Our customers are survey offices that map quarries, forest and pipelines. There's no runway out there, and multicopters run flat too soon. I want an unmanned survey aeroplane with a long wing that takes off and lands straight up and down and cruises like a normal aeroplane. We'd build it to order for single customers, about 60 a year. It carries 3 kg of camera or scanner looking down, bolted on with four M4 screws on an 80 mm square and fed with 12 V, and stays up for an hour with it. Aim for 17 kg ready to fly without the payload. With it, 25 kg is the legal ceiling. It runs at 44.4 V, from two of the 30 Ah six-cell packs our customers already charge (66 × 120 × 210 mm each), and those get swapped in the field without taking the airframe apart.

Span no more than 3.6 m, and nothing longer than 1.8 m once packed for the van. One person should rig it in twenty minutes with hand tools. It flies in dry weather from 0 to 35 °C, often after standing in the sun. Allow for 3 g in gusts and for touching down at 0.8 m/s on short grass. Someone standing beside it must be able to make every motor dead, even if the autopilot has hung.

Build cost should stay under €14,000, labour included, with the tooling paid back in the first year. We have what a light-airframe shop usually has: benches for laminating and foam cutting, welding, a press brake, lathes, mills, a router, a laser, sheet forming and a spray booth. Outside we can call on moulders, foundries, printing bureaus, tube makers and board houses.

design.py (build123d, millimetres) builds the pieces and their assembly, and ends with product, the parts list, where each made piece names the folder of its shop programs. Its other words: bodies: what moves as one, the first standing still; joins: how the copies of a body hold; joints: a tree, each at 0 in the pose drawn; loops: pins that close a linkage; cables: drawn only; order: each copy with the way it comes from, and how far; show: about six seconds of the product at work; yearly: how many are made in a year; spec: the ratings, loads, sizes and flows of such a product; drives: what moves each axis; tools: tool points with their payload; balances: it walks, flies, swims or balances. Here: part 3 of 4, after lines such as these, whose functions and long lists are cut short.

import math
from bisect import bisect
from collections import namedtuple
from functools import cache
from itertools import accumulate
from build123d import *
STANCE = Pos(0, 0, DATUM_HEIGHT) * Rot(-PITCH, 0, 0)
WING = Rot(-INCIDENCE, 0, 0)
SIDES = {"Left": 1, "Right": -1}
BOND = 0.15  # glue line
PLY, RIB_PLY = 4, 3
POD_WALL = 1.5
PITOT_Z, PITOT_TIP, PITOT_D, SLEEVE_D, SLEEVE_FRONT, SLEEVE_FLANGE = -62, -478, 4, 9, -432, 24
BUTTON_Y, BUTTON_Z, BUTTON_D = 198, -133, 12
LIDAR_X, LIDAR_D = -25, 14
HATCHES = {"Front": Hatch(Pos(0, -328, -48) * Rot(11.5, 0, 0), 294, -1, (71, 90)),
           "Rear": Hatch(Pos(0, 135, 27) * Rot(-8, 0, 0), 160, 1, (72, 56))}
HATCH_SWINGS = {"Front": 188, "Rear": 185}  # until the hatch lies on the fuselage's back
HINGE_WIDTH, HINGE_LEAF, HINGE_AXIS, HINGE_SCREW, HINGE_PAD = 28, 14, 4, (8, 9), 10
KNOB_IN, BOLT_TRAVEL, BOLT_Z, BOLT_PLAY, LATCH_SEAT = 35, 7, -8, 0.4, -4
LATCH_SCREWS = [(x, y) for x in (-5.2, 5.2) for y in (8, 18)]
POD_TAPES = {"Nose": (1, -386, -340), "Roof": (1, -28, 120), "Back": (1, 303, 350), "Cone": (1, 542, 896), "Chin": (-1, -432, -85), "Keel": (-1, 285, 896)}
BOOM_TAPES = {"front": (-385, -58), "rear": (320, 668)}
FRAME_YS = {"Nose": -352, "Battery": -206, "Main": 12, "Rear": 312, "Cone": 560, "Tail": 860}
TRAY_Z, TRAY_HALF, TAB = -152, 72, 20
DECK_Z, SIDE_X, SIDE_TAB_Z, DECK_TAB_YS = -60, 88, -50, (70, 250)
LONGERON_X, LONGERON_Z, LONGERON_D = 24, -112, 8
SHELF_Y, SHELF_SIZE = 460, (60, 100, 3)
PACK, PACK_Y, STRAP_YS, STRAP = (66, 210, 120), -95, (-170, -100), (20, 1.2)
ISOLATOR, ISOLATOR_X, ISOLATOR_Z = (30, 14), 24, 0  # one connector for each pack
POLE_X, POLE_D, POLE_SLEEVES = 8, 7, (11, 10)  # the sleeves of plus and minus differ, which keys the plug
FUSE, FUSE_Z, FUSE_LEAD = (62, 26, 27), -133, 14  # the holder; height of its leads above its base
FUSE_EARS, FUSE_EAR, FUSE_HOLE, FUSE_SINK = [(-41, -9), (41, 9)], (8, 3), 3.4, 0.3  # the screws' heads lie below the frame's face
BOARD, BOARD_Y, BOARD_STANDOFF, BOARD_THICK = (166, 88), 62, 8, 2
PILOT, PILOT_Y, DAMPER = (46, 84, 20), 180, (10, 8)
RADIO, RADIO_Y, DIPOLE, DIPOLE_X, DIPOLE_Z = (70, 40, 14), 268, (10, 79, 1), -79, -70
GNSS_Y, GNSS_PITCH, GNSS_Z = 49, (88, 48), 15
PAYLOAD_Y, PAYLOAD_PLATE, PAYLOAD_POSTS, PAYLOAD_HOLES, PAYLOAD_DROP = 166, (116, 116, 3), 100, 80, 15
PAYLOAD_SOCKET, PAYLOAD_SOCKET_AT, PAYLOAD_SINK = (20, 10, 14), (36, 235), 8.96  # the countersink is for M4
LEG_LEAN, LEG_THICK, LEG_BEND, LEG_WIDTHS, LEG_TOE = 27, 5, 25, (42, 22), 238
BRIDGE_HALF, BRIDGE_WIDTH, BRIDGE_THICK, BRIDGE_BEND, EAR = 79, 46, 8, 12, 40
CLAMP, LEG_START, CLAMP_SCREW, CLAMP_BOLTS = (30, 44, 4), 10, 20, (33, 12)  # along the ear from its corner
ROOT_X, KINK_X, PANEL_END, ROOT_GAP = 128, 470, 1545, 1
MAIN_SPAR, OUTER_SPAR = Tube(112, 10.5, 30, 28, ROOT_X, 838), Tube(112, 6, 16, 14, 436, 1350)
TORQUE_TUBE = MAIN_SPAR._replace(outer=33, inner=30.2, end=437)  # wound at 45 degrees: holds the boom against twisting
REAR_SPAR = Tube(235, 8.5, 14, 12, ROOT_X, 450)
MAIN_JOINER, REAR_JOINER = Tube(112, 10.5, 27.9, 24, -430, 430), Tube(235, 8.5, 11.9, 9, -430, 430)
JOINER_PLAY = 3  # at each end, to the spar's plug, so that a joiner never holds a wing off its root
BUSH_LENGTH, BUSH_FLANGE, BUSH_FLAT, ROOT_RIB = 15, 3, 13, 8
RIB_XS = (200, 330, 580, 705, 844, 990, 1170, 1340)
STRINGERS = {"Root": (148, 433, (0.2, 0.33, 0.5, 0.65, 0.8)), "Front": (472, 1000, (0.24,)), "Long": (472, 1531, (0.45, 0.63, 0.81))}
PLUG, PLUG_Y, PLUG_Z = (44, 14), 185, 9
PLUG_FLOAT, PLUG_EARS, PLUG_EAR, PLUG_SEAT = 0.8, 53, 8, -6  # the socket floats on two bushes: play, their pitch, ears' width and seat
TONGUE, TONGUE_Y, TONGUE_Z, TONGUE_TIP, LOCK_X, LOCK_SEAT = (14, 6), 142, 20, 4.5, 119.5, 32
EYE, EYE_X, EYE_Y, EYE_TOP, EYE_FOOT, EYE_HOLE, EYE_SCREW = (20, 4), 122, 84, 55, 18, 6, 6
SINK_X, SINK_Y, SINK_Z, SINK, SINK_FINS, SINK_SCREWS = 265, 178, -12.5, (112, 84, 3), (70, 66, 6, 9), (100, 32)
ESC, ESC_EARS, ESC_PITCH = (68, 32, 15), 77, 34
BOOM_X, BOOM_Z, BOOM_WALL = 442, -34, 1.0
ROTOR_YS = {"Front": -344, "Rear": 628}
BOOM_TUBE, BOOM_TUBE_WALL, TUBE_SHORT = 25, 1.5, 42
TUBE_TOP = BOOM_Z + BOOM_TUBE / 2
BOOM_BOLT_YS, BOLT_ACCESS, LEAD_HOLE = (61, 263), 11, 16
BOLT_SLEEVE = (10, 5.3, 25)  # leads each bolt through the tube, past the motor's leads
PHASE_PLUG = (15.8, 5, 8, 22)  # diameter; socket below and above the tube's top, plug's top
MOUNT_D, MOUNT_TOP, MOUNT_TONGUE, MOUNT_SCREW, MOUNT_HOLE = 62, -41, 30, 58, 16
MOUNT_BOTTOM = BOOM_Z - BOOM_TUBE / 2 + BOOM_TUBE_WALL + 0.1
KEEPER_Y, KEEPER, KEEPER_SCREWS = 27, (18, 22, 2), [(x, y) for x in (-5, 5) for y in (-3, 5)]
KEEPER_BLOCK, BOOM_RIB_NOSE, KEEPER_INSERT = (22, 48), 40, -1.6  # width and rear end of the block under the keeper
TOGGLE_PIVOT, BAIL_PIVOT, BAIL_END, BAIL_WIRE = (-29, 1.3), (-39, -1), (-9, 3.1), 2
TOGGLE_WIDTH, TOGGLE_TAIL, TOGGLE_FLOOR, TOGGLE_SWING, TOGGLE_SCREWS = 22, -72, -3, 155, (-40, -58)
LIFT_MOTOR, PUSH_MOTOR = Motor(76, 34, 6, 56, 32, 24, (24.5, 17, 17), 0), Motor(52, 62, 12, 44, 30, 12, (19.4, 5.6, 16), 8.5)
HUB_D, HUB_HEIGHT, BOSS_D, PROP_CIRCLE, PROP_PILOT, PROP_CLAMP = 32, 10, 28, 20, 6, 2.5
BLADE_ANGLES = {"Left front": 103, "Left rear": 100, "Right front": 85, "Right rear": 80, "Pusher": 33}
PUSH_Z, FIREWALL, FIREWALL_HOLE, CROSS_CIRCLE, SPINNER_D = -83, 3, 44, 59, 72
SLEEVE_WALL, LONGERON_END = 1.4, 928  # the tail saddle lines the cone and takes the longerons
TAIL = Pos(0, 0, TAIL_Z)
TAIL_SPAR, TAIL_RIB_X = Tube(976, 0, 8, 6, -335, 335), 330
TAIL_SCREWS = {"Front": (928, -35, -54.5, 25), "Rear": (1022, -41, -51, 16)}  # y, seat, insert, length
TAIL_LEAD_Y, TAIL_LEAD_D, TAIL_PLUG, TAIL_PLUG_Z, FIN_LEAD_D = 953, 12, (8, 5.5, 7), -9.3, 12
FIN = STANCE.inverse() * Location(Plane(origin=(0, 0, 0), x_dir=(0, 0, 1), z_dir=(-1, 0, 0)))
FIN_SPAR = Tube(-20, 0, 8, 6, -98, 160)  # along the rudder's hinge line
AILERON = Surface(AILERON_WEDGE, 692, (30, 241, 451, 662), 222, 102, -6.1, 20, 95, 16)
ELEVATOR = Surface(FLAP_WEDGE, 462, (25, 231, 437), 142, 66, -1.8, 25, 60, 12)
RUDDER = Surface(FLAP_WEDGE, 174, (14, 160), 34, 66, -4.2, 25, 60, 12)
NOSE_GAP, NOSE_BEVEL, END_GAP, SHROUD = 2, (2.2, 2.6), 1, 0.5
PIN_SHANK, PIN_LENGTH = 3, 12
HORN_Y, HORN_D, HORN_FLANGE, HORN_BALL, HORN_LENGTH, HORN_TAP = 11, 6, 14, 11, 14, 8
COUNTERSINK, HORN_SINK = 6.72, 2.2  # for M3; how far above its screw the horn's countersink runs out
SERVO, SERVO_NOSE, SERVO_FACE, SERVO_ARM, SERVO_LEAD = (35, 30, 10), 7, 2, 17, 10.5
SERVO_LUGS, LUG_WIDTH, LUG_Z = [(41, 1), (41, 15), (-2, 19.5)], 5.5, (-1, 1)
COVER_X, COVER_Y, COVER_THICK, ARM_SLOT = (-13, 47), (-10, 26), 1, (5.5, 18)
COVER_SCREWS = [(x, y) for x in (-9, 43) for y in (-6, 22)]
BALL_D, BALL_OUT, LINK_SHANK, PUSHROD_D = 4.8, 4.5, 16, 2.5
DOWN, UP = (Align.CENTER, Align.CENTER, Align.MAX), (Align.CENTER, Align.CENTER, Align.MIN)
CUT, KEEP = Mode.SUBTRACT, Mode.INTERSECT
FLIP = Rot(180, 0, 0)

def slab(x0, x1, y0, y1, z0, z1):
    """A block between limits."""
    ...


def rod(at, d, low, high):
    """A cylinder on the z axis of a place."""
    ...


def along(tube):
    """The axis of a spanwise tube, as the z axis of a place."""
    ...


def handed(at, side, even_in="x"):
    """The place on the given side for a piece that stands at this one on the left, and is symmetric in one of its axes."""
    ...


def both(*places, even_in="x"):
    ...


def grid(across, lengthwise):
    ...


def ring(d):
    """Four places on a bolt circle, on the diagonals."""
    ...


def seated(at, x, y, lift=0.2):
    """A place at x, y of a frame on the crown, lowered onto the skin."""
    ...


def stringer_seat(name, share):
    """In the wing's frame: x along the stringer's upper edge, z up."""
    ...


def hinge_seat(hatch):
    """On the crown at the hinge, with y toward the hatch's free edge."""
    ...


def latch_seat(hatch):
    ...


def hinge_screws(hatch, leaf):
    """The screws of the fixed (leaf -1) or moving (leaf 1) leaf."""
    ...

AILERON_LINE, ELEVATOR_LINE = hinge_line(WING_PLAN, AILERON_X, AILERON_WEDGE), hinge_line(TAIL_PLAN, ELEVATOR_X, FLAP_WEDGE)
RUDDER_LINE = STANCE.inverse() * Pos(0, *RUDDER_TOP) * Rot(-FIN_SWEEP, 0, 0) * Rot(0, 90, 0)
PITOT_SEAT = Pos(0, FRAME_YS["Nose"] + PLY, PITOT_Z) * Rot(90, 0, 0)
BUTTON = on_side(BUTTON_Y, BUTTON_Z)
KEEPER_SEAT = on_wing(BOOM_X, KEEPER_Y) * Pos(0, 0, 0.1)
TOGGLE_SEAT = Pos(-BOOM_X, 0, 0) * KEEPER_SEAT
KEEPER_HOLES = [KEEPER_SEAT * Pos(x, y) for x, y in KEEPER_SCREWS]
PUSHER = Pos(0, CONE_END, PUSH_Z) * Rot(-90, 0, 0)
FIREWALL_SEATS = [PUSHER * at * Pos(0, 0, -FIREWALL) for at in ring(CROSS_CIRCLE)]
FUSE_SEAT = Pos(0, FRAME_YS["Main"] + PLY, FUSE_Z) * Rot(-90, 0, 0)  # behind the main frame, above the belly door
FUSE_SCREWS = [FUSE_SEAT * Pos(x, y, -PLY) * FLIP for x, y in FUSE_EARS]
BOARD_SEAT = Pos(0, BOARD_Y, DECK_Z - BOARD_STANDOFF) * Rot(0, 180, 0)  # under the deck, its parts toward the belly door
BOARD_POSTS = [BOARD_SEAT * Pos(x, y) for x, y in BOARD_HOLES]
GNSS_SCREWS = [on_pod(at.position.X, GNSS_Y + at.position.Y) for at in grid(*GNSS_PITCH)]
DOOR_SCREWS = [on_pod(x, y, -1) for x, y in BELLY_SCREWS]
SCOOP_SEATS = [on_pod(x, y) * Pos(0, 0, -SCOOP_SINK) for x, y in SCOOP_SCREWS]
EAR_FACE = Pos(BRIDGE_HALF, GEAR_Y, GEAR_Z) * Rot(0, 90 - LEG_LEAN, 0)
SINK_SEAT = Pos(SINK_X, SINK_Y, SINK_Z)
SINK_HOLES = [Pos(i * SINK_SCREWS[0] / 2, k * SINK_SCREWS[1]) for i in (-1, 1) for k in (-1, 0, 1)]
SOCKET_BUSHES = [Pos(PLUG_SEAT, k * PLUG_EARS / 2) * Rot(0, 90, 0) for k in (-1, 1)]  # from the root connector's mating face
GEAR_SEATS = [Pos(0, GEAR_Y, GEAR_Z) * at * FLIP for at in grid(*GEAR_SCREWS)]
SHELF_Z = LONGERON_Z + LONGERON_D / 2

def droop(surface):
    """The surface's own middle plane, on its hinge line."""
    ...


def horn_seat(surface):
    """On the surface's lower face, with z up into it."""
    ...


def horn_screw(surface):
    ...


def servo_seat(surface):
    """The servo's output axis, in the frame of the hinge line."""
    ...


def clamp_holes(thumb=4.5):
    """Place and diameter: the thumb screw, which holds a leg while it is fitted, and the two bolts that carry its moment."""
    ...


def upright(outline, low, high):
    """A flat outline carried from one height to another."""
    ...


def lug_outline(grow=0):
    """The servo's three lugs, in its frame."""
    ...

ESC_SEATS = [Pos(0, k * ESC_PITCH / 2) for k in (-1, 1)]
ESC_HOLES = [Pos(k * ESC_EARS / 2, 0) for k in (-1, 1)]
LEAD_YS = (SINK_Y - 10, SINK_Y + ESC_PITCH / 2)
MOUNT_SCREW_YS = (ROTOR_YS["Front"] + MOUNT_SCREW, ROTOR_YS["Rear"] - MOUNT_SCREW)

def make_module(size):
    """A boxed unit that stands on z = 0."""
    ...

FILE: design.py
def make_propeller(rows, hand, camber=1):
    """Two blades that lift toward +z when they turn anticlockwise (hand 1) or clockwise (hand -1)."""
    faces = [[(0.5, 0), (0.36, 0.5), (0, 0.62), (-0.35, 0.25), (-0.5, -0.1)], [(-0.5, -0.1), (-0.33, -0.16), (0, -0.25), (0.36, -0.38), (0.5, 0)]]
    sections = [Wire([Edge.make_spline([Vector(0, hand * u * chord, camber * v * thick) for u, v in face], parameters=list(range(5))) for face in faces])
                .moved(Pos(r, 0, HUB_HEIGHT / 2 - 0.6 * camber) * Rot(hand * camber * angle, 0, 0)) for r, chord, thick, angle in rows]
    with BuildPart() as propeller:
        Cylinder(HUB_D / 2, HUB_HEIGHT, align=UP)
        with PolarLocations(0, 2):
            add(Solid.make_loft(sections))
        Hole(PROP_PILOT / 2)
        with Locations(*ring(PROP_CIRCLE)):
            Hole(1.6)
    return propeller.part


def make_speed_controller():
    with BuildPart() as esc:
        Box(*ESC, align=UP)
        chamfer(esc.edges().group_by(Axis.Z)[-1], 1.5)
        with BuildSketch():
            SlotCenterToCenter(ESC_EARS, 8)
            with Locations(*ESC_HOLES):
                Circle(1.7, mode=CUT)
        extrude(amount=2)
    return esc.part


def make_servo_case():
    with BuildPart() as case:
        with Locations((SERVO_FACE, -SERVO_NOSE)):
            Box(*SERVO, align=(Align.MIN, Align.MIN, Align.CENTER))
        chamfer(case.edges().filter_by(Axis.X), 0.8)
        add(upright(lug_outline(), *LUG_Z))
        add([rod(Pos(x, y), 2.3, *LUG_Z) for x, y in SERVO_LUGS], mode=CUT)
        add(rod(Rot(0, 90, 0), 5.04, 0, SERVO_FACE + 8), mode=CUT)
    return case.part


def make_servo_arm():
    """The splined output with its arm, which points to -z."""
    with BuildPart() as arm:
        with BuildSketch(Plane.YZ.offset(-HORN_D / 2)):
            Circle(4)
            with Locations((0, -SERVO_ARM / 2)):
                SlotCenterToCenter(SERVO_ARM, 5, rotation=90)
            with Locations((0, -SERVO_ARM)):
                Circle(1, mode=CUT)  # M2
        extrude(amount=3)
        add(rod(Rot(0, 90, 0), 5, 0, SERVO_FACE + 7.9))
    return arm.part


def make_link_ball():
    """The ball of a ball link, with its M2 stud along +x."""
    with BuildPart() as ball:
        Sphere(BALL_D / 2)
        add([rod(Rot(0, 90, 0), 2.4, 0, BALL_OUT - 1), rod(Rot(0, 90, 0), 4, BALL_OUT - 1.2, BALL_OUT), rod(Rot(0, 90, 0), 2, BALL_OUT, BALL_OUT + 3)])
    return ball.part


def make_link_socket():
    """The nylon eye of a ball link, with its tapped shank along +y."""
    with BuildPart() as socket:
        Cylinder(3.75, 3.2, rotation=(0, 90, 0))
        add(rod(Rot(-90, 0, 0), 4.8, 3.4, LINK_SHANK))
        Sphere(BALL_D / 2 + 0.03, mode=CUT)
        add(rod(Rot(-90, 0, 0), PUSHROD_D, 6, LINK_SHANK + 1), mode=CUT)  # M2.5
    return socket.part


def make_hinge_fork():
    with BuildPart() as fork:
        with GridLocations(3.55, 0, 2, 1):
            Cylinder(1.7, 1.45, rotation=(0, 90, 0))
            Box(1.45, NOSE_GAP, 2.4, align=(Align.CENTER, Align.MAX, Align.CENTER))
        Cylinder(0.6, 5, rotation=(0, 90, 0))
        add(rod(Rot(90, 0, 0), PIN_SHANK, NOSE_GAP - 0.2, NOSE_GAP + PIN_LENGTH))
    return fork.part


def make_hinge_eye():
    with BuildPart() as eye:
        Cylinder(1.7, 2, rotation=(0, 90, 0))
        Box(2, NOSE_GAP, 2.4, align=(Align.CENTER, Align.MIN, Align.CENTER))
        add(rod(Rot(-90, 0, 0), PIN_SHANK, NOSE_GAP - 0.1, NOSE_GAP + PIN_LENGTH))
        Cylinder(0.63, 5, rotation=(0, 90, 0), mode=CUT)
    return eye.part


def make_hatch_leaf(leaf):
    """The fixed leaf (-1) has the outer knuckles and the pin, the moving leaf (1) the middle knuckle."""
    axis, half = Pos(0, 0, HINGE_AXIS) * Rot(0, 90, 0), HINGE_WIDTH / 2
    knuckles = [(-half, -5), (5, half)] if leaf < 0 else [(-4.9, 4.9)]
    with BuildPart() as part:
        add(slab(-half, half, leaf * 2, leaf * HINGE_LEAF, 0.05, 1.05))
        for start, end in knuckles:
            add([rod(axis, 3.6, start, end), slab(start, end, leaf * 0.8, leaf * 2, 0.05, HINGE_AXIS)])
        add(rod(axis, 1.5 if leaf < 0 else 1.56, -half, half), mode=Mode.ADD if leaf < 0 else CUT)
        with Locations((0, leaf * HINGE_SCREW[1])), GridLocations(2 * HINGE_SCREW[0], 0, 2, 1):
            Cylinder(1.2, 4, mode=CUT)
    return part.part


BOLT_AXIS = Pos(0, 0, BOLT_Z) * Rot(-90, 0, 0)


def make_latch_body():
    with BuildPart() as body:
        add(slab(-8, 8, -14, 22, LATCH_SEAT - 8, LATCH_SEAT))
        add(rod(BOLT_AXIS, 4.08, -12, 23), mode=CUT)
        with BuildSketch(Plane.XY.offset(BOLT_Z)):
            with Locations((0, -BOLT_TRAVEL / 2)):
                SlotCenterToCenter(BOLT_TRAVEL, 3.54, rotation=90)
        extrude(amount=5, mode=CUT)
        add([rod(Pos(x, y), 2.5, -10.5, 0) for x, y in LATCH_SCREWS], mode=CUT)  # M2.5
    return body.part


def make_latch_bolt():
    tip = KNOB_IN - 1.5
    with BuildPart() as bolt:
        add([rod(BOLT_AXIS, 4, -3, tip), rod(Pos(), 3.5, BOLT_Z, 12)])
        add(slab(-3, 3, -5, 5, -4, 0).moved(Pos(0, tip, BOLT_Z + 1) * Rot(50, 0, 0)), mode=CUT)  # lead-in
    return bolt.part


def across_x(point):
    """An axis along x through a point of the latch."""
    return Pos(0, *point) * Rot(0, 90, 0)


LEVER_HALF, LEVER_SHEET, LEVER_EYE = TOGGLE_WIDTH / 2 - BAIL_WIRE - 0.5, 0.8, 3.5


def make_toggle_base():
    half, (y, z), top = LEVER_HALF - LEVER_SHEET - 0.2, TOGGLE_PIVOT, TOGGLE_FLOOR + 1
    with BuildPart() as base:
        add(slab(-half, half, TOGGLE_SCREWS[1] - 7, y + 2.5, TOGGLE_FLOOR, top))
        for start, end in ((-half, 1 - half), (half - 1, half)):
            add([slab(start, end, y - 2.5, y + 2.5, top, z), rod(across_x(TOGGLE_PIVOT), 5, start, end)])
        add(rod(across_x(TOGGLE_PIVOT), 2.5, -LEVER_HALF, LEVER_HALF))
        add([rod(Pos(0, y), 3.2, TOGGLE_FLOOR, top) for y in TOGGLE_SCREWS], mode=CUT)
    return base.part


def make_toggle_lever():
    """Shut, its foot lies on the base, and the bail's pull passes below its pivot."""
    top, foot = TOGGLE_PIVOT[1] + LEVER_EYE, TOGGLE_SCREWS[1] - 6
    with BuildPart() as lever:
        with BuildSketch(Plane.YZ):
            with BuildLine():
                Polyline((TOGGLE_PIVOT[0], top), (foot, top), (foot, top - 2.5), (BAIL_PIVOT[0] - 2, TOGGLE_FLOOR + 0.2), (BAIL_PIVOT[0] + 2, TOGGLE_FLOOR + 0.2),
                         (TOGGLE_PIVOT[0], top - 2 * LEVER_EYE), close=True)
            make_face()
            with Locations(TOGGLE_PIVOT):
                Circle(LEVER_EYE)
        extrude(amount=LEVER_HALF, both=True)
        add(slab(LEVER_SHEET - LEVER_HALF, LEVER_HALF - LEVER_SHEET, TOGGLE_TAIL, 0, -10, 10), mode=CUT)
        with BuildSketch(Plane.XY.offset(top)):
            with Locations((0, TOGGLE_TAIL)):
                Rectangle(2 * LEVER_HALF, TOGGLE_PIVOT[0] - 4 - TOGGLE_TAIL, align=(Align.CENTER, Align.MIN))
                RectangleRounded(TOGGLE_WIDTH, BAIL_PIVOT[0] - 4 - TOGGLE_TAIL, 2, align=(Align.CENTER, Align.MIN))
        extrude(amount=-LEVER_SHEET)
        add(slab(-5, 5, foot, foot + LEVER_SHEET, TOGGLE_FLOOR + 1, top))
        add([rod(across_x(TOGGLE_PIVOT), 2.56, -20, 20), rod(across_x(BAIL_PIVOT), BAIL_WIRE + 0.06, -20, 20)], mode=CUT)
    return lever.part


def make_toggle_bail():
    out, inside = (TOGGLE_WIDTH - BAIL_WIRE) / 2, LEVER_HALF - LEVER_SHEET
    with BuildPart() as bail:
        with BuildLine() as wire:
            FilletPolyline((-inside, *BAIL_PIVOT), (-out, *BAIL_PIVOT), (-out, *BAIL_END), (out, *BAIL_END), (out, *BAIL_PIVOT), (inside, *BAIL_PIVOT), radius=1.2)
        with BuildSketch(Plane(across_x(BAIL_PIVOT)).offset(-inside)):
            Circle(BAIL_WIRE / 2)
        sweep(path=wire.line)
    return bail.part


def make_keeper():
    """A plate whose hook opens aft."""
    (y, z), r = BAIL_END, BAIL_WIRE / 2
    with BuildPart() as keeper:
        Box(*KEEPER, align=UP)
        add([slab(-6, 6, -KEEPER[1] / 2, y - r, 0, z + r + 1.1), slab(-6, 6, -KEEPER[1] / 2, y + r, z + r + 0.1, z + r + 1.1)])
        with Locations(*[(x, y, KEEPER[2]) for x, y in KEEPER_SCREWS]):
            CounterSinkHole(1.7, COUNTERSINK / 2, 4, counter_sink_angle=90)
    return keeper.part


ROOT_CONTACTS = [(-15, 6), (15, 6), *((y, 1.5) for y in (-7.5, -4.5, -1.5, 1.5, 4.5, 7.5))]
ROOT_GUIDES, GUIDE_PIN, SOCKET_BUSH = [(-9, -4.2), (9, 4.2)], 3, 3.4


def pointed_pin(at, d, length, point):
    """A connector's pin, which runs from a place toward -x."""
    with BuildPart() as pin:
        Cylinder(d / 2, length, align=DOWN)
        chamfer(pin.edges().sort_by(Axis.Z)[0], point)
    return pin.part.moved(at * Rot(0, 90, 0))


def make_root_plug():
    """Two power and six signal contacts; two longer guide pins centre the socket before these meet. The mating face is x = 0."""
    with BuildPart() as body:
        add(slab(0, 14, -PLUG[0] / 2, PLUG[0] / 2, -PLUG[1] / 2, PLUG[1] / 2))
        add([pointed_pin(Pos(0, y), d, 7, 0.4) for y, d in ROOT_CONTACTS])
        add([pointed_pin(Pos(0, y, z), GUIDE_PIN, 10.5, 1.2) for y, z in ROOT_GUIDES])
    return body.part


def make_root_socket():
    with BuildPart() as body:
        add(slab(-11, 0, -PLUG[0] / 2, PLUG[0] / 2, -PLUG[1] / 2, PLUG[1] / 2))
        with BuildSketch(Plane.YZ.offset(PLUG_SEAT)):
            SlotCenterToCenter(PLUG_EARS, PLUG_EAR)
        extrude(amount=1.5)
        add([rod(at, SOCKET_BUSH + 2 * PLUG_FLOAT, 0, 2) for at in SOCKET_BUSHES], mode=CUT)
        add([rod(Pos(0, y) * Rot(0, 90, 0), d + 0.04, -8, 0) for y, d in ROOT_CONTACTS], mode=CUT)
        add([rod(Pos(0, y, z) * Rot(0, 90, 0), GUIDE_PIN + 0.06, -11, 0) for y, z in ROOT_GUIDES], mode=CUT)
    return body.part


def make_socket_bush():
    """Clamped by its screw, it leaves the socket's ear free to float."""
    with BuildPart() as bush:
        add([rod(Pos(), SOCKET_BUSH, 0, 1.6), rod(Pos(), PLUG_EAR - 1, 1.6, 2.2)])
        Hole(1.15)
    return bush.part


def make_payload_socket():
    with BuildPart() as body:
        Box(*PAYLOAD_SOCKET, align=UP)
        Box(PAYLOAD_SOCKET[0] - 2, PAYLOAD_SOCKET[1] - 2, 7, align=UP, mode=CUT)
        with GridLocations(3, 3, 5, 2):
            Box(0.64, 0.64, 7, align=UP)
    return body.part


def make_isolator(plug):
    """A pack's anti-spark connector, along y. The plug's live contacts lie inside its two sleeves."""
    wide, high = (size / 2 for size in ISOLATOR)
    with BuildPart() as body:
        add(slab(-wide, wide, *((-24, -4) if plug else (-4, 16)), -high, high))
        poles = [Pos(x, 0) * Rot(-90, 0, 0) for x in (-POLE_X, POLE_X)]
        add([rod(at, d + 0.2 * (not plug), -4, 8) for at, d in zip(poles, POLE_SLEEVES)], mode=Mode.ADD if plug else CUT)
        add([rod(at, POLE_D, -2, 8) for at in poles], mode=CUT if plug else Mode.ADD)
    return body.part


def make_fuse_holder():
    """With its cover on. The leads leave at both ends."""
    wide, thick = FUSE_EAR
    with BuildPart() as holder:
        add(make_module(FUSE))
        with BuildSketch():
            for x, y in FUSE_EARS:
                SlotCenterPoint((x / 2, y), (x, y), wide)
            with Locations(*FUSE_EARS):
                Circle(FUSE_HOLE / 2, mode=CUT)
        extrude(amount=thick)
    return holder.part


def make_strap():
    wide, high = 2 * PACK[0] + 1, PACK[2] + PLY
    with BuildPart() as strap:
        with BuildSketch(Plane.XZ):
            with Locations((0, high / 2)):
                RectangleRounded(wide + 2 * STRAP[1], high + 2 * STRAP[1], STRAP[1])
                Rectangle(wide, high, mode=CUT)
        extrude(amount=STRAP[0] / 2, both=True)
    return strap.part


def make_phase_connector(plug):
    """A motor's three contacts. The socket's flange lies on z = 0, and the plug's leads leave at its side."""
    d, below, face, top = PHASE_PLUG
    with BuildPart() as body:
        add(rod(Pos(), d, face, top) if plug else [rod(Pos(), d, -below, face), rod(Pos(), d + 4, 0, 1.5)])
        with Locations((0, 0, face)), PolarLocations(4, 3):
            Cylinder(1.75, 7, align=DOWN, mode=Mode.ADD if plug else CUT)
    return body.part


def make_tail_connector(plug):
    """Six contacts for both elevator servos. The mating face is z = 0."""
    with BuildPart() as body:
        Box(*TAIL_PLUG, align=UP if plug else DOWN)
        with GridLocations(2.54, 2.54, 3, 2):
            Cylinder(0.5 if plug else 0.52, 5, align=DOWN, mode=Mode.ADD if plug else CUT)
    return body.part


def make_pitot():
    length = FRAME_YS["Nose"] + PLY - PITOT_TIP
    with BuildPart() as tube:
        Cylinder(PITOT_D / 2, length, align=UP)
        fillet(tube.edges().sort_by(Axis.Z)[-1], 1)
        with Locations((0, 0, length)):
            Cylinder(0.6, 8, align=DOWN, mode=CUT)
        with GridLocations(2.2, 0, 2, 1):
            Cylinder(0.8, 6, align=DOWN)  # barbs for total and static pressure
    return tube.part


def make_arming_button():
    with BuildPart() as button:
        Cylinder(BUTTON_D / 2 + 1.5, 1.2, align=UP)
        Cylinder(BUTTON_D / 2 - 2, 2, align=UP)
        Cylinder(BUTTON_D / 2, 18, align=DOWN)
    return button.part


# ================================================================== where the copies stand, in the airframe
HERE, ON_END = Pos(0, 0, 0), Rot(90, 0, 0)
DECK_TOP = DECK_Z + PLY
BOOMS = both(Pos(BOOM_X, 0, 0))
PAYLOAD_SEAT = Pos(0, PAYLOAD_Y, DECK_Z - PAYLOAD_DROP)
PAYLOAD_HANGERS = [PAYLOAD_SEAT * at for at in grid(PAYLOAD_POSTS, PAYLOAD_POSTS)]
PUSHER_ESC = Pos(0, SHELF_Y, SHELF_Z + SHELF_SIZE[2]) * Rot(0, 0, 90)
WING_ESCS = [SINK_SEAT * at for at in ESC_SEATS]
RIBS = {f"Wing rib {letter}": x for letter, x in zip("ABCDEFGH", RIB_XS)}
MAIN_SOCKET, REAR_SOCKET = (tube._replace(start=ROOT_GAP - ROOT_X, end=ROOT_X - ROOT_GAP) for tube in (MAIN_SPAR, REAR_SPAR))
ROOT_FACE = WING * Pos(ROOT_X, PLUG_Y, PLUG_Z)
LONGERON_YS = (FRAME_YS["Rear"], LONGERON_END)
POD_TAPE_NAMES = [f"{name} seam tape" for name in POD_TAPES]
BOOM_TAPE_NAMES = [f"{side} {end} boom tape" for end in BOOM_TAPES for side in SIDES]
SLEEVE_FOOT = TUBE_TOP - BOOM_TUBE_WALL - BOLT_SLEEVE[2]
NOSE_SENSORS = Pos(0, FRAME_YS["Nose"] + PLY, PITOT_Z - 28) * Rot(-90, 0, 0)  # far from the battery's leads

# Each rotor: the seat of its motor, and the way it turns
ROTORS = {f"{side} {end.lower()}": (Pos(sign * BOOM_X, y, MOUNT_TOP), sign if end == "Rear" else -sign)
          for side, sign in SIDES.items() for end, y in ROTOR_YS.items()}
LIFT_SEATS = [seat for seat, _ in ROTORS.values()]
LIFT_HUBS = [seat * Pos(0, 0, LIFT_MOTOR.height + LIFT_MOTOR.boss) * Rot(0, 0, BLADE_ANGLES[name]) for name, (seat, _) in ROTORS.items()]
PUSH_SEAT = PUSHER * Pos(0, 0, FIREWALL)
PUSH_BOSS = PUSH_SEAT * Pos(0, 0, PUSH_MOTOR.height + PUSH_MOTOR.boss) * Rot(0, 0, BLADE_ANGLES["Pusher"])
HUBS = [*LIFT_HUBS, PUSH_BOSS * Pos(0, 0, PROP_CLAMP)]

# Each control surface: its sizes, its hinge line on the left, and its side
FLAPS = {**{f"{side} aileron": (AILERON, WING * AILERON_LINE, sign) for side, sign in SIDES.items()},
         **{f"{side} elevator": (ELEVATOR, TAIL * ELEVATOR_LINE, sign) for side, sign in SIDES.items()},
         "Rudder": (RUDDER, RUDDER_LINE, 1)}


def on_flaps(places, even_in="x", of=None):
    """Places that are given from the hinge line, at every control surface or at those of one kind."""
    return [handed(line * at, side, even_in) for surface, line, side in FLAPS.values() if of in (None, surface) for at in places(surface)]


def link_balls(surface):
    """The balls on the servo's arm and on the horn."""
    out = -HORN_D / 2 - BALL_OUT
    return [servo_seat(surface) * Pos(out, 0, -SERVO_ARM), droop(surface) * horn_seat(surface) * Pos(out, 0, -HORN_BALL)]


def link_sockets(surface):
    """The pushrod's ends, each with y toward the other."""
    arm, horn = (at.position for at in link_balls(surface))
    slope = math.degrees(math.atan2(horn.Z - arm.Z, horn.Y - arm.Y))
    return [Pos(arm) * Rot(slope, 0, 0), Pos(horn) * Rot(slope + 180, 0, 0)]


def pushrod_seat(surface):
    arm, horn = link_sockets(surface)
    return [arm * Pos(0, ((horn.position - arm.position).length - surface.rod) / 2, 0) * ON_END]


def tube_seat(tube, frame=WING):
    return frame * along(tube) * Pos(0, 0, tube.start)


AT = {
    **dict.fromkeys(["Left fuselage shell", "Right fuselage shell", "Front hatch", "Rear hatch", "Belly hatch", "Front hatch rim", "Rear hatch rim",
                     "Belly hatch rim", *(f"{name} frame" for name in FRAME_YS), "Antenna carrier", "Air scoop", "Air scoop rim", "Firewall", "Gear block", "Gear bridge",
                     "Tail saddle", "Fin", "Left sink frame", "Right sink frame", *POD_TAPE_NAMES], [HERE]),
    **{f"{side} {name}": [WING] for side in SIDES for name in ("root fairing", "upper wing skin", "lower wing skin", "wing tape", "aileron servo frame")},
    **{f"{side} wing tip": [WING * Pos(sign * BOND, 0, 0)] for side, sign in SIDES.items()},
    **dict.fromkeys(["Upper tail skin", "Lower tail skin", "Tail tape", "Tail centre block", "Left elevator servo frame", "Right elevator servo frame"], [TAIL]),
    # fuselage
    "Side plate": both(Pos(SIDE_X + PLY / 2, 0, 0)),
    "Battery tray": [Pos(0, 0, TRAY_Z)],
    "Avionics deck": [Pos(0, 0, DECK_Z)],
    "Controller shelf": [Pos(0, SHELF_Y, SHELF_Z)],
    "Longeron": both(Pos(LONGERON_X, LONGERON_YS[1], LONGERON_Z) * ON_END),
    "Main socket": [tube_seat(MAIN_SOCKET)],
    "Rear socket": [tube_seat(REAR_SOCKET) * Rot(0, 0, 90)],
    "Main joiner": [tube_seat(MAIN_JOINER)],
    "Rear joiner": [tube_seat(REAR_JOINER)],
    "Hanging eye": both(WING * Pos(EYE_X, EYE_Y, EYE_FOOT)),
    "Eye screw": both(WING * Pos(ROOT_X - ROOT_GAP - 0.2, EYE_Y, EYE_FOOT + EYE_SCREW) * Rot(0, 90, 0)),
    "Wing lock screw": both(WING * Pos(LOCK_X, TONGUE_Y, LOCK_SEAT)),
    "Root socket": both(ROOT_FACE, even_in="z"),
    "Socket bush": both(*(ROOT_FACE * at for at in SOCKET_BUSHES)),
    "Socket screw": both(*(ROOT_FACE * at * Pos(0, 0, 2.2) for at in SOCKET_BUSHES)),
    "Pitot sleeve": [PITOT_SEAT],
    "Pitot": [PITOT_SEAT],
    "Fixed hinge leaf": [hinge_seat(hatch) for hatch in HATCHES.values()],
    "Moving hinge leaf": [hinge_seat(hatch) for hatch in HATCHES.values()],
    "Hinge screw": [at for hatch in HATCHES.values() for leaf in (-1, 1) for at in hinge_screws(hatch, leaf)],
    "Latch body": [latch_seat(hatch) for hatch in HATCHES.values()],
    "Latch bolt": [latch_seat(hatch) for hatch in HATCHES.values()],
    "Latch screw": [seated(latch_seat(hatch), x, y) for hatch in HATCHES.values() for x, y in LATCH_SCREWS],
    "Door screw": [at * Pos(0, 0, 0.03) for at in DOOR_SCREWS],
    "Scoop screw": SCOOP_SEATS,
    # electrics in the fuselage
    "Battery pack": both(Pos(PACK[0] / 2 + 0.5, PACK_Y, TRAY_Z + PLY)),
    "Battery strap": [Pos(0, y, TRAY_Z) for y in STRAP_YS],
    "Main fuse": [FUSE_SEAT],
    "Fuse screw": [at * Pos(0, 0, -FUSE_SINK) for at in FUSE_SCREWS],
    "Fuse nut": [FUSE_SEAT * Pos(x, y, FUSE_EAR[1]) for x, y in FUSE_EARS],
    **dict.fromkeys(["Isolator socket", "Isolator plug"], both(Pos(ISOLATOR_X, FRAME_YS["Main"], ISOLATOR_Z))),
    "Power board": [BOARD_SEAT],
    "Board standoff": [at * Pos(0, 0, -BOARD_STANDOFF) for at in BOARD_POSTS],
    "Board screw": [at * Pos(0, 0, BOARD_THICK) for at in BOARD_POSTS],
    "Deck screw": [at * Pos(0, 0, -BOARD_STANDOFF - PLY) * FLIP for at in BOARD_POSTS],
    "Damper": [Pos(0, PILOT_Y, DECK_TOP) * at for at in grid(PILOT[0] - 14, PILOT[1] - 14)],
    "Autopilot": [Pos(0, PILOT_Y, DECK_TOP + DAMPER[1])],
    "Radio": [Pos(0, RADIO_Y, DECK_TOP)],
    "Radio antenna": [Pos(DIPOLE_X, FRAME_YS["Rear"] + PLY, DIPOLE_Z) * Rot(-90, 0, 0)],
    "Satellite antenna": [Pos(0, GNSS_Y, GNSS_Z)],
    "Carrier screw": [at * Pos(0, 0, 0.03) for at in GNSS_SCREWS],
    "Airspeed sensor": [NOSE_SENSORS],
    "Compass": [NOSE_SENSORS * Pos(23, 0)],
    "Rangefinder": [Pos(LIDAR_X, FRAME_YS["Rear"], -152) * ON_END],
    "Arming button": [BUTTON * Pos(0, 0, 0.3)],
    "Button nut": [BUTTON * Pos(0, 0, -POD_WALL - 0.8) * FLIP],
    "Payload plate": [PAYLOAD_SEAT * Pos(0, 0, -PAYLOAD_PLATE[2])],
    "Payload standoff": PAYLOAD_HANGERS,
    "Payload screw": [at * Pos(0, 0, PAYLOAD_DROP + PLY) for at in PAYLOAD_HANGERS],
    "Plate screw": [at * Pos(0, 0, -PAYLOAD_PLATE[2]) * FLIP for at in PAYLOAD_HANGERS],
    "Payload socket": [Pos(*PAYLOAD_SOCKET_AT, DECK_TOP + 2 - PAYLOAD_SOCKET[2])],
    "Speed controller": [*both(*WING_ESCS), PUSHER_ESC],
    "Controller screw": [seat * at * Pos(0, 0, 2) for seat in (*both(*WING_ESCS), PUSHER_ESC) for at in ESC_HOLES],
    # landing gear
    "Insert": [*GEAR_SEATS, *(Pos(0, y, insert) for y, _, insert, _ in TAIL_SCREWS.values())],
    "Bridge screw": [at * Pos(0, 0, BRIDGE_THICK) for at in GEAR_SEATS],
    "Clinch nut": [*both(EAR_FACE * Pos(CLAMP_SCREW, 0, -BRIDGE_THICK) * FLIP), *(PAYLOAD_SEAT * at for at in grid(PAYLOAD_HOLES, PAYLOAD_HOLES))],
    "Leg bolt": both(*(EAR_FACE * at * Pos(0, 0, LEG_THICK + CLAMP[2]) for at, _ in clamp_holes()[1:])),
    "Leg nut": both(*(EAR_FACE * at * Pos(0, 0, -BRIDGE_THICK) * FLIP for at, _ in clamp_holes()[1:])),
    "Leg": both(EAR_FACE, even_in="y"),
    "Leg clamp": both(EAR_FACE * Pos(0, 0, LEG_THICK), even_in="y"),
    "Thumb screw": both(EAR_FACE * Pos(CLAMP_SCREW, 0, LEG_THICK + CLAMP[2])),
    # wings
    "Main spar": both(tube_seat(MAIN_SPAR)),
    "Rear spar": both(tube_seat(REAR_SPAR)),
    "Outer spar": both(tube_seat(OUTER_SPAR)),
    "Torque tube": both(tube_seat(TORQUE_TUBE)),
    "Spar bush": both(WING * Pos(MAIN_SPAR.end, MAIN_SPAR.y, MAIN_SPAR.z), even_in="y"),
    "Main spar plug": both(WING * Pos(MAIN_JOINER.end + JOINER_PLAY, MAIN_SPAR.y, MAIN_SPAR.z), even_in="y"),
    "Rear spar plug": both(WING * along(REAR_SPAR) * Pos(0, 0, REAR_SPAR.end)),
    "Root rib": both(WING * Pos(ROOT_X + ROOT_RIB / 2, 0, 0)),
    **{name: both(WING * Pos(x, 0, 0)) for name, x in RIBS.items()},
    **{f"{name} stringer": both(*(WING * stringer_seat(name, share) for share in shares), even_in="y") for name, (_, _, shares) in STRINGERS.items()},
    "Boom rib": BOOMS,
    "Keeper block": BOOMS,
    "Wing tongue": both(WING * Pos(LOCK_X, TONGUE_Y, TONGUE_Z), even_in="z"),
    "Root plug": both(ROOT_FACE, even_in="z"),
    "Heat sink": both(SINK_SEAT),
    "Sink screw": both(*(SINK_SEAT * at * Pos(0, 0, -SINK[2]) * FLIP for at in SINK_HOLES)),
    "Aileron spar": both(WING * AILERON_LINE * Pos(0, -NOSE_GAP - PLY / 2, 0), even_in="y"),
    "Keeper": both(KEEPER_SEAT),
    "Keeper screw": both(*(at * Pos(0, 0, KEEPER[2]) for at in KEEPER_HOLES)),
    "Keeper insert": both(*(at * Pos(0, 0, KEEPER_INSERT) for at in KEEPER_HOLES)),
    # booms
    **dict.fromkeys(["Lower boom shell", "Front boom shell", "Rear boom shell", "Boom saddle", "Front boom former", "Rear boom former", *BOOM_TAPE_NAMES], BOOMS),
    "Boom tube": both(Pos(BOOM_X, 0, BOOM_Z)),

    "Bolt sleeve": both(*(Pos(BOOM_X, y, SLEEVE_FOOT) for y in BOOM_BOLT_YS)),
    "Boom bolt": both(*(Pos(BOOM_X, y, SLEEVE_FOOT) * FLIP for y in BOOM_BOLT_YS)),
    **dict.fromkeys(["Phase socket", "Phase plug"], both(*(Pos(BOOM_X, y, TUBE_TOP) for y in LEAD_YS))),
    **dict.fromkeys(["Toggle latch", "Toggle lever", "Toggle bail"], [at * TOGGLE_SEAT for at in BOOMS]),
    "Toggle screw": [at * TOGGLE_SEAT * Pos(0, y, TOGGLE_FLOOR + 1) for at in BOOMS for y in TOGGLE_SCREWS],
    "Motor mount": both(*(Pos(BOOM_X, y, MOUNT_BOTTOM) * Rot(0, 0, turn) for y, turn in zip(ROTOR_YS.values(), (0, 180)))),
    "Mount screw": both(*(Pos(BOOM_X, y, BOOM_Z - BOOM_TUBE / 2) * FLIP for y in MOUNT_SCREW_YS)),
    # lift and pusher drives
    "Lift motor base": LIFT_SEATS,
    "Lift motor windings": LIFT_SEATS,
    "Lift motor bearing": [seat * Pos(0, 0, z) for seat in LIFT_SEATS for z in (2, LIFT_MOTOR.height - 12)],
    "Lift motor bell": [hub * Pos(0, 0, -LIFT_MOTOR.height - LIFT_MOTOR.boss) for hub in LIFT_HUBS],
    "Lift motor screw": [seat * at * Pos(0, 0, MOUNT_BOTTOM - MOUNT_TOP) * FLIP for seat in LIFT_SEATS for at in ring(LIFT_MOTOR.circle)],
    "Clockwise propeller": [hub for hub, (_, hand) in zip(LIFT_HUBS, ROTORS.values()) if hand < 0],
    "Anticlockwise propeller": [hub for hub, (_, hand) in zip(LIFT_HUBS, ROTORS.values()) if hand > 0],
    "Firewall insert": FIREWALL_SEATS,
    "Motor cross": [PUSHER],
    "Cross screw": [PUSH_SEAT * at for at in ring(CROSS_CIRCLE)],
    "Pusher motor base": [PUSH_SEAT],
    "Pusher motor windings": [PUSH_SEAT],
    "Pusher motor bearing": [PUSH_SEAT * Pos(0, 0, z) for z in (2, PUSH_MOTOR.height - 12)],
    "Pusher motor bell": [PUSH_SEAT * Rot(0, 0, BLADE_ANGLES["Pusher"])],
    "Pusher motor screw": [PUSHER * at * FLIP for at in ring(PUSH_MOTOR.circle)],
    "Spinner": [PUSH_BOSS],
    "Pusher propeller": HUBS[-1:],
    "Propeller clamp": [*(hub * Pos(0, 0, HUB_HEIGHT) for hub in HUBS), PUSH_BOSS],
    "Propeller screw": [hub * at * Pos(0, 0, HUB_HEIGHT + PROP_CLAMP) for hub in HUBS for at in ring(PROP_CIRCLE)],
    # tail
    "Tail spar": [tube_seat(TAIL_SPAR, TAIL)],
    "Tail rib": both(TAIL * Pos(TAIL_RIB_X, 0, 0)),
    "Tail tip": both(TAIL * Pos(BOND, 0, 0), even_in="z"),
    "Elevator spar": both(TAIL * ELEVATOR_LINE * Pos(0, -NOSE_GAP - PLY / 2, 0), even_in="y"),
    **{f"{name} tail screw": [Pos(0, y, seat)] for name, (y, seat, _, _) in TAIL_SCREWS.items()},
    **dict.fromkeys(["Tail socket", "Tail plug"], [TAIL * Pos(0, TAIL_LEAD_Y, TAIL_PLUG_Z)]),
    "Fin spar": [tube_seat(FIN_SPAR, RUDDER_LINE)],
    "Fin shoe": [FIN],
    # control surfaces
    **{name: [handed(line * droop(surface), side)] for name, (surface, line, side) in FLAPS.items()},
    "Hinge fork": on_flaps(lambda s: [Pos(x, 0, 0) for x in s.hinges]),
    "Hinge eye": on_flaps(lambda s: [droop(s) * Pos(x, 0, 0) for x in s.hinges]),
    "Horn": on_flaps(lambda s: [droop(s) * horn_seat(s)]),
    "Long horn screw": on_flaps(lambda s: [droop(s) * horn_screw(s)], of=AILERON),
    "Short horn screw": [at for kind in (ELEVATOR, RUDDER) for at in on_flaps(lambda s: [droop(s) * horn_screw(s)], of=kind)],
    "Servo": on_flaps(lambda s: [servo_seat(s)], "z"),
    "Servo screw": on_flaps(lambda s: [servo_seat(s) * Pos(x, y, LUG_Z[0]) * FLIP for x, y in SERVO_LUGS]),
    "Servo arm": on_flaps(lambda s: [servo_seat(s)], "y"),
    "Servo cover": on_flaps(lambda s: [servo_seat(s) * Pos(0, 0, -(SERVO[2] + COVER_THICK) / 2)], "z"),
    "Cover screw": on_flaps(lambda s: [servo_seat(s) * Pos(x, y, -SERVO[2] / 2 - COVER_THICK) * FLIP for x, y in COVER_SCREWS]),
    "Link ball": on_flaps(link_balls, "z"),
    "Link socket": on_flaps(link_sockets),
    "Lock nut": on_flaps(lambda s: [at * Pos(0, LINK_SHANK, 0) * Rot(-90, 0, 0) for at in link_sockets(s)]),
    "Long pushrod": on_flaps(pushrod_seat, of=AILERON),
    "Short pushrod": on_flaps(pushrod_seat, of=ELEVATOR) + on_flaps(pushrod_seat, of=RUDDER),
}


def placed(name, piece):
    return [STANCE * at * piece for at in AT[name]]


# ================================================================== words for the product's description
PLACE = {f"{name}-{k}": STANCE * at for name, places in AT.items() for k, at in enumerate(places, 1)}
RIGHT, LEFT, AHEAD, AFT, BELOW, ABOVE = (-1, 0, 0), (1, 0, 0), (0, -1, 0), (0, 1, 0), (0, 0, -1), (0, 0, 1)


def copies(*names):
    return [f"{name}-{k}" for name in names for k in range(1, len(AT[name]) + 1)]


def on(side, *names):
    """The copies on one side."""
    return [copy for copy in copies(*names) if PLACE[copy].position.X * SIDES[side] > 1]


def near(at, reach, *names):
    """The copies that stand within reach of a place."""
    return [copy for copy in copies(*names) if (PLACE[copy].position - (STANCE * at).position).length < reach]


def of_flap(flap, *names):
    """The copies that belong to one control surface."""
    surface, line, side = FLAPS[flap]
    inward = (STANCE * handed(line, side, "y")).inverse()
    local = lambda copy: (inward * PLACE[copy]).position
    return [copy for copy in copies(*names) if 0 < local(copy).X < surface.length and abs(local(copy).Y) < 130 and abs(local(copy).Z) < 30]


def numbers(vector):
    return [round(v, 4) for v in vector]


def spot(at):
    return numbers((STANCE * at).position)


def way(direction, frame=HERE):
    return numbers((STANCE * frame * Pos(direction)).position - (STANCE * frame).position)


def made(material, finish, *names):
    return {name: {"folder": name.lower().replace(" ", "_"), "material": material, "finish": finish} for name in names}


def bought(name, material, finish, grams, threads=(), **words):
    return {"bought": name, "material": material, "finish": finish, "grams": grams, **({"threads": list(threads)} if threads else {}), **words}


def carbon(outer, inner, length):
    grams = round(0.00155 * math.pi / 4 * (outer**2 - inner**2) * length)
    return bought(f"carbon tube {outer} x {inner} x {length:g}", "carbon fibre", "black plastic", grams)


def spar(tube):
    return carbon(tube.outer, tube.inner, round(tube.end - tube.start, 1))


def tape(width, length):
    return bought(f"glass cloth tape {width} x {BOND} x {length:g}, laid in epoxy", "glass fabric", "white fabric", round(0.0017 * width * BOND * length, 1), flexible=True)


def thread(d, at, length, male=False, pitch=None):
    """A metric thread that starts at a place and runs along its z."""
    return {"male": male, "d": d, "pitch": pitch or {2: 0.4, 2.5: 0.45, 3: 0.5, 4: 0.7}[d], "from": numbers(at.position), "to": numbers((at * Pos(0, 0, length)).position)}


def motor_pieces(name, motor, title, grams):
    boss = Pos(0, 0, motor.height + motor.boss)
    return {f"{name} motor base": bought(title, "aluminium", "black paint", grams[0], [thread(4, at, 7) for at in ring(motor.circle)]),
            f"{name} motor windings": bought(title, "copper", "copper", grams[1]),
            f"{name} motor bearing": bought(title, "steel", "steel", 4),
            f"{name} motor bell": bought(title, "aluminium", "black paint", grams[2], [thread(3, boss * at, -9) for at in ring(PROP_CIRCLE)])}


def join(kind, these, those):
    return [[a, b, kind] for a in these for b in those]


def glue(these, those):
    return join("glue", these, those)


def wing_joins(side):
    """Skins, stringers and plywood ribs are one shell, which is fast to the spars at the boom rib only."""
    own = lambda *names: on(side, *names)
    skins, ribs = copies(f"{side} upper wing skin", f"{side} lower wing skin"), own(*RIBS)
    frames = copies(f"{side} aileron servo frame", f"{side} wing tip", f"{side} wing tape")
    stringers = [pair for name, (start, end, _) in STRINGERS.items()
                 for pair in glue(own(f"{name} stringer"), [skins[0], *(rib for rib, x in zip(ribs, RIB_XS) if start < x < end)])]
    return [*glue(skins[:1], skins[1:]), *glue(skins, [*ribs, *frames, *own("Boom rib", "Keeper block", "Aileron spar")]), *stringers,
            *glue(own("Main spar"), own("Torque tube", "Boom rib", "Spar bush")), *glue(own("Rear spar"), own("Root rib", "Boom rib", "Rear spar plug")),
            *glue(own("Outer spar"), own("Spar bush", "Main spar plug")), *glue(own("Root rib"), own("Torque tube", "Wing tongue", "Root plug")),
            *glue(own("Boom rib"), own("Torque tube", "Keeper block")), *join("press", own("Keeper block"), own("Keeper insert")),
            *glue(skins[1:], copies(f"{side} sink frame")),
            *glue(copies(f"{side} root fairing"), [*copies(f"{side} fuselage shell", "Main socket", "Rear socket"), *own("Hanging eye")]),
            *glue(own("Lower boom shell"), own("Front boom shell", "Rear boom shell", "Boom saddle", "Front boom former", "Rear boom former", *BOOM_TAPE_NAMES)),
            *glue(own("Boom tube"), own("Front boom former", "Rear boom former", "Motor mount", "Boom saddle", "Phase socket", "Bolt sleeve")),
            *glue(own("Front boom shell"), own("Front boom former", *BOOM_TAPE_NAMES[:2])), *glue(own("Rear boom shell"), own("Rear boom former", *BOOM_TAPE_NAMES[2:]))]


def flap_joins(flap):
    holder = ["Fin-1"] if flap == "Rudder" else on(flap.split()[0], flap.split()[1].capitalize() + " spar")
    return [*glue(holder, of_flap(flap, "Hinge fork")), *glue(copies(flap), of_flap(flap, "Hinge eye", "Horn"))]


def flap_bodies(flap):
    name, balls = flap.lower(), of_flap(flap, "Link ball")
    return {name: [*copies(flap), *of_flap(flap, "Hinge eye", "Horn", "Long horn screw", "Short horn screw"), balls[1]],
            f"{name} servo": [*of_flap(flap, "Servo arm"), balls[0]],
            f"{name} pushrod": of_flap(flap, "Link socket", "Lock nut", "Long pushrod", "Short pushrod")}


def hinge(name, at, axis, parent="frame", **words):
    return {"name": name, "type": "hinge", "on": parent, "moves": name, "at": spot(at), "axis": way(axis, at), **words}


def flap_joints(flap):
    (surface, line, side), name = FLAPS[flap], flap.lower()
    return [hinge(name, handed(line * Pos(surface.horn, 0, 0), side), LEFT, range=[-surface.throw, surface.throw]),
            hinge(f"{name} servo", handed(line * servo_seat(surface), side), LEFT),
            hinge(f"{name} pushrod", handed(line * link_balls(surface)[0], side), LEFT, f"{name} servo")]


def flap_loop(flap):
    surface, line, side = FLAPS[flap]
    ball = handed(line * link_balls(surface)[1], side)
    return {"between": [f"{flap.lower()} pushrod", flap.lower()], "at": spot(ball), "axis": way(LEFT, ball)}


def hatch_parts(name):
    """The hatch's hinge leaves, the screws of both, and its latch's body, bolt and screws."""
    hinge_seated, latch = hinge_seat(HATCHES[name]), latch_seat(HATCHES[name])
    screws = near(hinge_seated, 30, "Hinge screw")
    return (*near(hinge_seated, 1, "Fixed hinge leaf", "Moving hinge leaf"), screws[:2], screws[2:], *near(latch, 1, "Latch body", "Latch bolt"), near(latch, 30, "Latch screw"))


def hatch_bodies(name):
    _, leaf, _, screws, body, bolt, latch_screws = hatch_parts(name)
    return {f"{name.lower()} hatch": [f"{name} hatch-1", leaf, *screws, body, *latch_screws], f"{name.lower()} bolt": [bolt]}


def hatch_joints(name):
    hatch, lid, slide = HATCHES[name], f"{name.lower()} hatch", f"{name.lower()} bolt"
    return [hinge(lid, hinge_seat(hatch) * Pos(0, 0, HINGE_AXIS), LEFT, range=[0, HATCH_SWINGS[name]], after={slide: BOLT_TRAVEL}, holds_by="hand"),
            {"name": slide, "type": "slide", "on": lid, "moves": slide, "at": spot(latch_seat(hatch) * BOLT_AXIS), "axis": way(AHEAD, latch_seat(hatch)),
             "range": [0, BOLT_TRAVEL], "holds_by": list(hatch_parts(name)[4:6])}]


def toggle_bodies(side):
    return {f"{side.lower()} {part}": on(side, f"Toggle {part}") for part in ("lever", "bail")}


def toggle_joints(side):
    seat, lever, bail = handed(KEEPER_SEAT, SIDES[side]), *toggle_bodies(side)
    return [hinge(lever, seat * Pos(0, *TOGGLE_PIVOT), RIGHT, range=[0, TOGGLE_SWING], holds_by=on(side, "Toggle bail", "Keeper")),
            hinge(bail, seat * Pos(0, *BAIL_PIVOT), LEFT, lever)]


def toggle_loop(side):
    """The bail's end lies on the keeper, and slides out of its hook as the lever is raised."""
    end = handed(KEEPER_SEAT, SIDES[side]) * Pos(0, *BAIL_END)
    return {"between": ["frame", f"{side.lower()} bail"], "type": "slot", "at": spot(end), "axis": way(LEFT, end), "along": way(AFT, end)}


def rotor_body(hub):
    return near(hub, 20, "Clockwise propeller", "Anticlockwise propeller", "Pusher propeller", "Spinner", "Propeller clamp", "Propeller screw")


# ---- order of assembly
def put(what, direction=None, travel=0, frame=HERE):
    """One step: the copies come from a direction of the airframe, or of another frame."""
    return {"put": what, **({"from": way(direction, frame), "travel": travel} if direction else {})}


def each(what, travel, direction=ABOVE):
    """A step for each copy, from a direction of its own frame: a screw comes from its head."""
    return [put([copy], direction, travel, STANCE.inverse() * PLACE[copy]) for copy in what]


def group(name, steps, *moves, frame=HERE):
    """Built aside and then put in; the moves lead from its place outward."""
    path = [way(move, frame) for move in moves]
    return [{"group": name, "steps": steps}, {"put": [f"@{name}"], **({"path": path} if path else {})}]


def flap_steps(flap):
    (surface, line, side), own = FLAPS[flap], lambda *names: of_flap(flap, *names)
    frame, inboard = handed(line, side), (-8 * side, 0, 0)
    balls, sockets, pushrod = own("Link ball"), own("Link socket"), own("Long pushrod", "Short pushrod")
    return [*(put(list(pair), AFT, 20, frame) for pair in zip(own("Hinge fork"), own("Hinge eye"))),
            put(copies(flap), AFT, 20, frame * droop(surface)), *each(own("Horn"), 20, BELOW), *each(own("Long horn screw", "Short horn screw"), 20),
            put(own("Servo", "Servo arm"), BELOW, 30, frame), *each(own("Servo screw"), 15), put(own("Servo cover"), BELOW, 30, frame), *each(own("Cover screw"), 10),
            *group(f"{flap} pushrod", [put(pushrod), *each(own("Lock nut"), 14, BELOW), *(put([socket, ball], AHEAD, 12, STANCE.inverse() * PLACE[socket]) for socket, ball in zip(sockets, balls))],
                   inboard, (0, 0, -40), frame=frame)]


def lift_steps(seat):
    motor = near(seat, 30, "Lift motor base", "Lift motor windings", "Lift motor bearing", "Lift motor bell")
    return [put(motor, ABOVE, 40), *each(near(seat, 25, "Lift motor screw"), 20)]


def boom_steps(side):
    own = lambda *names: on(side, *names)
    return [put(own("Boom tube")), *each(own("Phase socket"), 10), *each(own("Bolt sleeve"), 30, BELOW), put(own("Front boom former"), AHEAD, 120), put(own("Rear boom former"), AFT, 120),
            *each(own("Motor mount"), 40, AHEAD), *each(own("Mount screw"), 10),
            *(put(own(name), (SIDES[name.split()[0]], 0, 0), 30) for name in BOOM_TAPE_NAMES), put(own("Lower boom shell"), BELOW, 40),
            *(put(own(name), ABOVE, 50) for name in ("Boom saddle", "Front boom shell", "Rear boom shell")), *each(own("Phase plug"), 10),
            *(step for seat in LIFT_SEATS if seat.position.X * SIDES[side] > 0 for step in lift_steps(seat))]


def wing_steps(side):
    own, sign = lambda *names: on(side, *names), SIDES[side]
    out, inward, ribs = (sign, 0, 0), (-sign, 0, 0), on(side, *RIBS)
    controllers = [put(own("Heat sink")), put(own("Speed controller"), ABOVE, 20), *each(own("Controller screw"), 20)]
    keeper = [put(own("Keeper block")), *each(own("Keeper insert"), 10)]
    outer_spar = [put(own("Outer spar")), put(own("Spar bush"), out, 540), put(own("Main spar plug"), inward, 20)]
    return [put(own("Main spar")), put(own("Torque tube"), inward, 320), put(own("Boom rib"), out, 430), put(own("Rear spar"), inward, 340), put(own("Rear spar plug"), out, 30),
            *(put([rib], inward, 220) for rib in ribs[1::-1]), put(own("Root rib"), inward, 20), put(own("Wing tongue"), out, 30), put(own("Root plug"), inward, 30),
            *(put([rib], out, 290) for rib in ribs[2:4]), *group(f"{side} outer spar", outer_spar, (420 * sign, 0, 0)), *(put([rib], out, 520) for rib in ribs[4:]),
            *group(f"{side} keeper block", keeper, (0, -20, 0)), put(copies(f"{side} wing tape"), AHEAD, 30, WING), put(copies(f"{side} lower wing skin"), BELOW, 50, WING),
            *(put(what, ABOVE, 50, WING) for what in (copies(f"{side} sink frame"), copies(f"{side} aileron servo frame"), own("Aileron spar"))),
            *each(own(*(f"{name} stringer" for name in STRINGERS)), 20), put(copies(f"{side} upper wing skin"), ABOVE, 50, WING),
            put(copies(f"{side} wing tip"), out, 30), *group(f"{side} controllers", controllers, (0, 0, -40)), *each(own("Sink screw"), 15),
            *each(own("Keeper", "Keeper screw"), 15), *flap_steps(f"{side} aileron"),
            *group(f"{side} boom", boom_steps(side), (0, -12, -2), (0, 0, -80)), *each(own("Boom bolt"), 50),
            *each(own("Toggle latch", "Toggle screw"), 15),
            {"put": own("Toggle lever", "Toggle bail"), "path": [way(move, TOGGLE_SEAT) for move in ((0, 2.4, 0), (0, 0, 30))]}]


def hatch_steps(name):
    fixed, moving, fixed_screws, moving_screws, body, bolt, latch_screws = hatch_parts(name)
    hatch = HATCHES[name]
    return [{"put": [body, bolt], "path": [way(move, latch_seat(hatch)) for move in ((0, -12, 0), (0, 0, 40))]},
            put([f"{name} hatch-1"], ABOVE, 80, latch_seat(hatch)), *each(latch_screws, 12),
            put([fixed, moving], ABOVE, 10, hinge_seat(hatch)), *each(fixed_screws + moving_screws, 10)]


def propeller_steps(hub):
    own = lambda *names: near(hub, 20, *names)
    clamp, *under = own("Propeller clamp")
    return [*each([*own("Spinner"), *under], 60), *each([*own("Clockwise propeller", "Anticlockwise propeller", "Pusher propeller"), clamp, *own("Propeller screw")], 25)]


DECK_STEPS = [put(copies("Avionics deck")), put(["Side plate-1"], LEFT, 20), put(["Side plate-2"], RIGHT, 20), *each(copies("Payload socket"), 20),
              put(copies("Board standoff"), BELOW, 20), *each(copies("Deck screw", "Power board", "Board screw"), 20),
              put(copies("Payload standoff"), BELOW, 20), *each(copies("Payload screw"), 20),
              *group("Payload plate", [put(copies("Payload plate")), *each(copies("Clinch nut")[2:], 10)], (0, 0, -20)), *each(copies("Plate screw"), 20),
              *each(copies("Damper", "Autopilot", "Radio"), 30)]
CORE_STEPS = [put(copies("Main frame")), *each(copies("Fuse screw", "Main fuse", "Fuse nut"), 20),
              put(copies("Isolator socket"), AFT, 30), put(copies("Battery tray"), AHEAD, 20), put(copies("Battery frame"), AHEAD, 20),
              *group("Deck", DECK_STEPS, (0, 30, 0)), put(copies("Rear frame"), AFT, 20), *each(copies("Rangefinder", "Radio antenna"), 30), put(copies("Longeron"), AFT, 20),
              put(copies("Cone frame"), AFT, 390), put(copies("Tail frame"), AFT, 90), *each(copies("Controller shelf"), 30), put(copies("Speed controller")[-1:], ABOVE, 30),
              *each(copies("Controller screw")[-2:], 15), put(copies("Gear block"), BELOW, 30), *each(copies("Insert")[:4], 15),
              *group("Tail saddle", [put(copies("Tail saddle")), *each([*copies("Insert")[4:], *copies("Firewall insert")], 15)], (0, 50, 0))]
FUSELAGE_STEPS = [
    *CORE_STEPS, put(copies("Right fuselage shell"), RIGHT, 150),
    *group("Nose", [put(copies("Nose frame")), *each(copies("Pitot sleeve", "Airspeed sensor", "Compass"), 15)], (150, 0, 0)),
    *(put(copies(name), LEFT, 150) for name in ("Front hatch rim", "Rear hatch rim", "Belly hatch rim", "Air scoop rim", *POD_TAPE_NAMES)),
    *group("Left side", [put(copies("Left fuselage shell")), *each(copies("Arming button", "Button nut"), 25)], (150, 0, 0)),
    *group("Antenna", [put(copies("Antenna carrier")), *each(copies("Satellite antenna"), 30)], (0, 10, -5), (0, 0, -11), (0, 150, 0), (0, 0, 70)),
    *each(copies("Carrier screw"), 10), put(copies("Main socket", "Rear socket"), LEFT, 280),
    *(step for side, sign in SIDES.items() for step in (put(copies(f"{side} root fairing"), (sign, 0, 0), 60), put(on(side, "Root socket", "Socket bush"), (sign, 0, 0), 20))),
    *each(copies("Socket screw"), 15), *each(copies("Hanging eye", "Eye screw"), 40), *each(copies("Pitot"), 140)]
FIN_STEPS = [put(copies("Fin")), *each(copies("Fin spar"), 270, BELOW), *each(copies("Fin shoe"), 10, RIGHT), *flap_steps("Rudder")]
GEAR_STEPS = [*group("Bridge", [put(copies("Gear bridge")), *each(copies("Clinch nut")[:2], 15)], (0, 0, -40)), *each(copies("Bridge screw"), 20),
              *each(copies("Leg", "Leg clamp", "Thumb screw", "Leg bolt"), 30), *each(copies("Leg nut"), 15)]
TAIL_STEPS = [put(copies("Tail spar")), put(copies("Tail centre block"), LEFT, 360), *each(copies("Tail plug"), 15, BELOW),
              *(put(what, (sign, 0, 0), 200) for side, sign in SIDES.items() for what in (copies(f"{side} elevator servo frame"), on(side, "Tail rib"))),
              put(copies("Tail tape"), AHEAD, 30), put(copies("Lower tail skin"), BELOW, 30), put(copies("Elevator spar"), ABOVE, 30), put(copies("Upper tail skin"), ABOVE, 30),
              *each(copies("Tail tip"), 30, LEFT), *flap_steps("Left elevator"), *flap_steps("Right elevator"), *each(copies("Tail socket"), 15, BELOW)]
PUSHER_STEPS = [put(copies("Motor cross")), put(copies(*(f"Pusher motor {part}" for part in ("base", "windings", "bearing", "bell"))), AFT, 20), *each(copies("Pusher motor screw"), 15)]
ORDER = [*FUSELAGE_STEPS, *group("Fin", FIN_STEPS, (120, 0, 0), frame=RUDDER_LINE), *GEAR_STEPS,
         put(copies("Firewall"), AFT, 20), *group("Pusher", PUSHER_STEPS, (0, 30, 0)), *each(copies("Cross screw"), 15),
         *group("Tailplane", TAIL_STEPS, (0, 0, 60)), *each(copies("Front tail screw", "Rear tail screw"), 30),
         put(copies("Main joiner", "Rear joiner"), LEFT, 580),
         *(step for side, sign in SIDES.items() for step in group(f"{side} wing", wing_steps(side), (330 * sign, 0, 0))), *each(copies("Wing lock screw"), 30),
         *({"put": [pack], "path": [way(move) for move in ((0, 0, 12), (0, -62, 0), (0, 0, 200))]} for pack in copies("Battery pack")),
         *({"put": [strap], "in_place": "threaded"} for strap in copies("Battery strap")),
         {"put": copies("Isolator plug"), "path": [way(move) for move in ((0, -14, 0), (0, -60, -6), (0, 0, 80))]},
         put(copies("Belly hatch"), BELOW, 30), *each(copies("Door screw"), 15), put(copies("Air scoop"), ABOVE, 30), *each(copies("Scoop screw"), 15),
         *hatch_steps("Front"), *hatch_steps("Rear"),
         *(step for hub in HUBS for step in propeller_steps(hub))]


# ---- cables
def cable(d, colour, *corners, side=1):
    """A cable through corners in the airframe, which it rounds with a little over three diameters."""
    points = [Vector(side * p.X, p.Y, p.Z) for p in (c.position if isinstance(c, Location) else Vector(c) for c in corners)]
    ways = [(b - a).normalized() for a, b in zip(points, points[1:])]
    through = [(points[0], ways[0])]
    for corner, before, after in zip(points[1:], ways, ways[1:]):
        run = max(3.2 * d * math.tan(math.radians(before.get_angle(after)) / 2), 2)
        through += [(corner - before * run, before), (corner + after * run, after)]
    return {"d": d, "finish": f"{colour} rubber", "through": [["frame", spot(Pos(p)), way(w)] for p, w in [*through, (points[-1], ways[-1])]]}


def three(d, colours, step, corners, side):
    """Three leads, one step apart."""
    return [cable(d, colour, *(Pos(Vector(step) * k) * (c if isinstance(c, Location) else Pos(c)) for c in corners), side=side) for k, colour in enumerate(colours, -1)]


def phases(step, *corners, side=1):
    return three(3.2, ["black"] * 3, step, corners, side)


def servo_cores(step, *corners, side=1):
    """Ground, supply and pulse."""
    return three(1.2, ("black", "red", "yellow"), step, corners, side)


def in_wing(x, y, z):
    return WING * Pos(x, y, z)
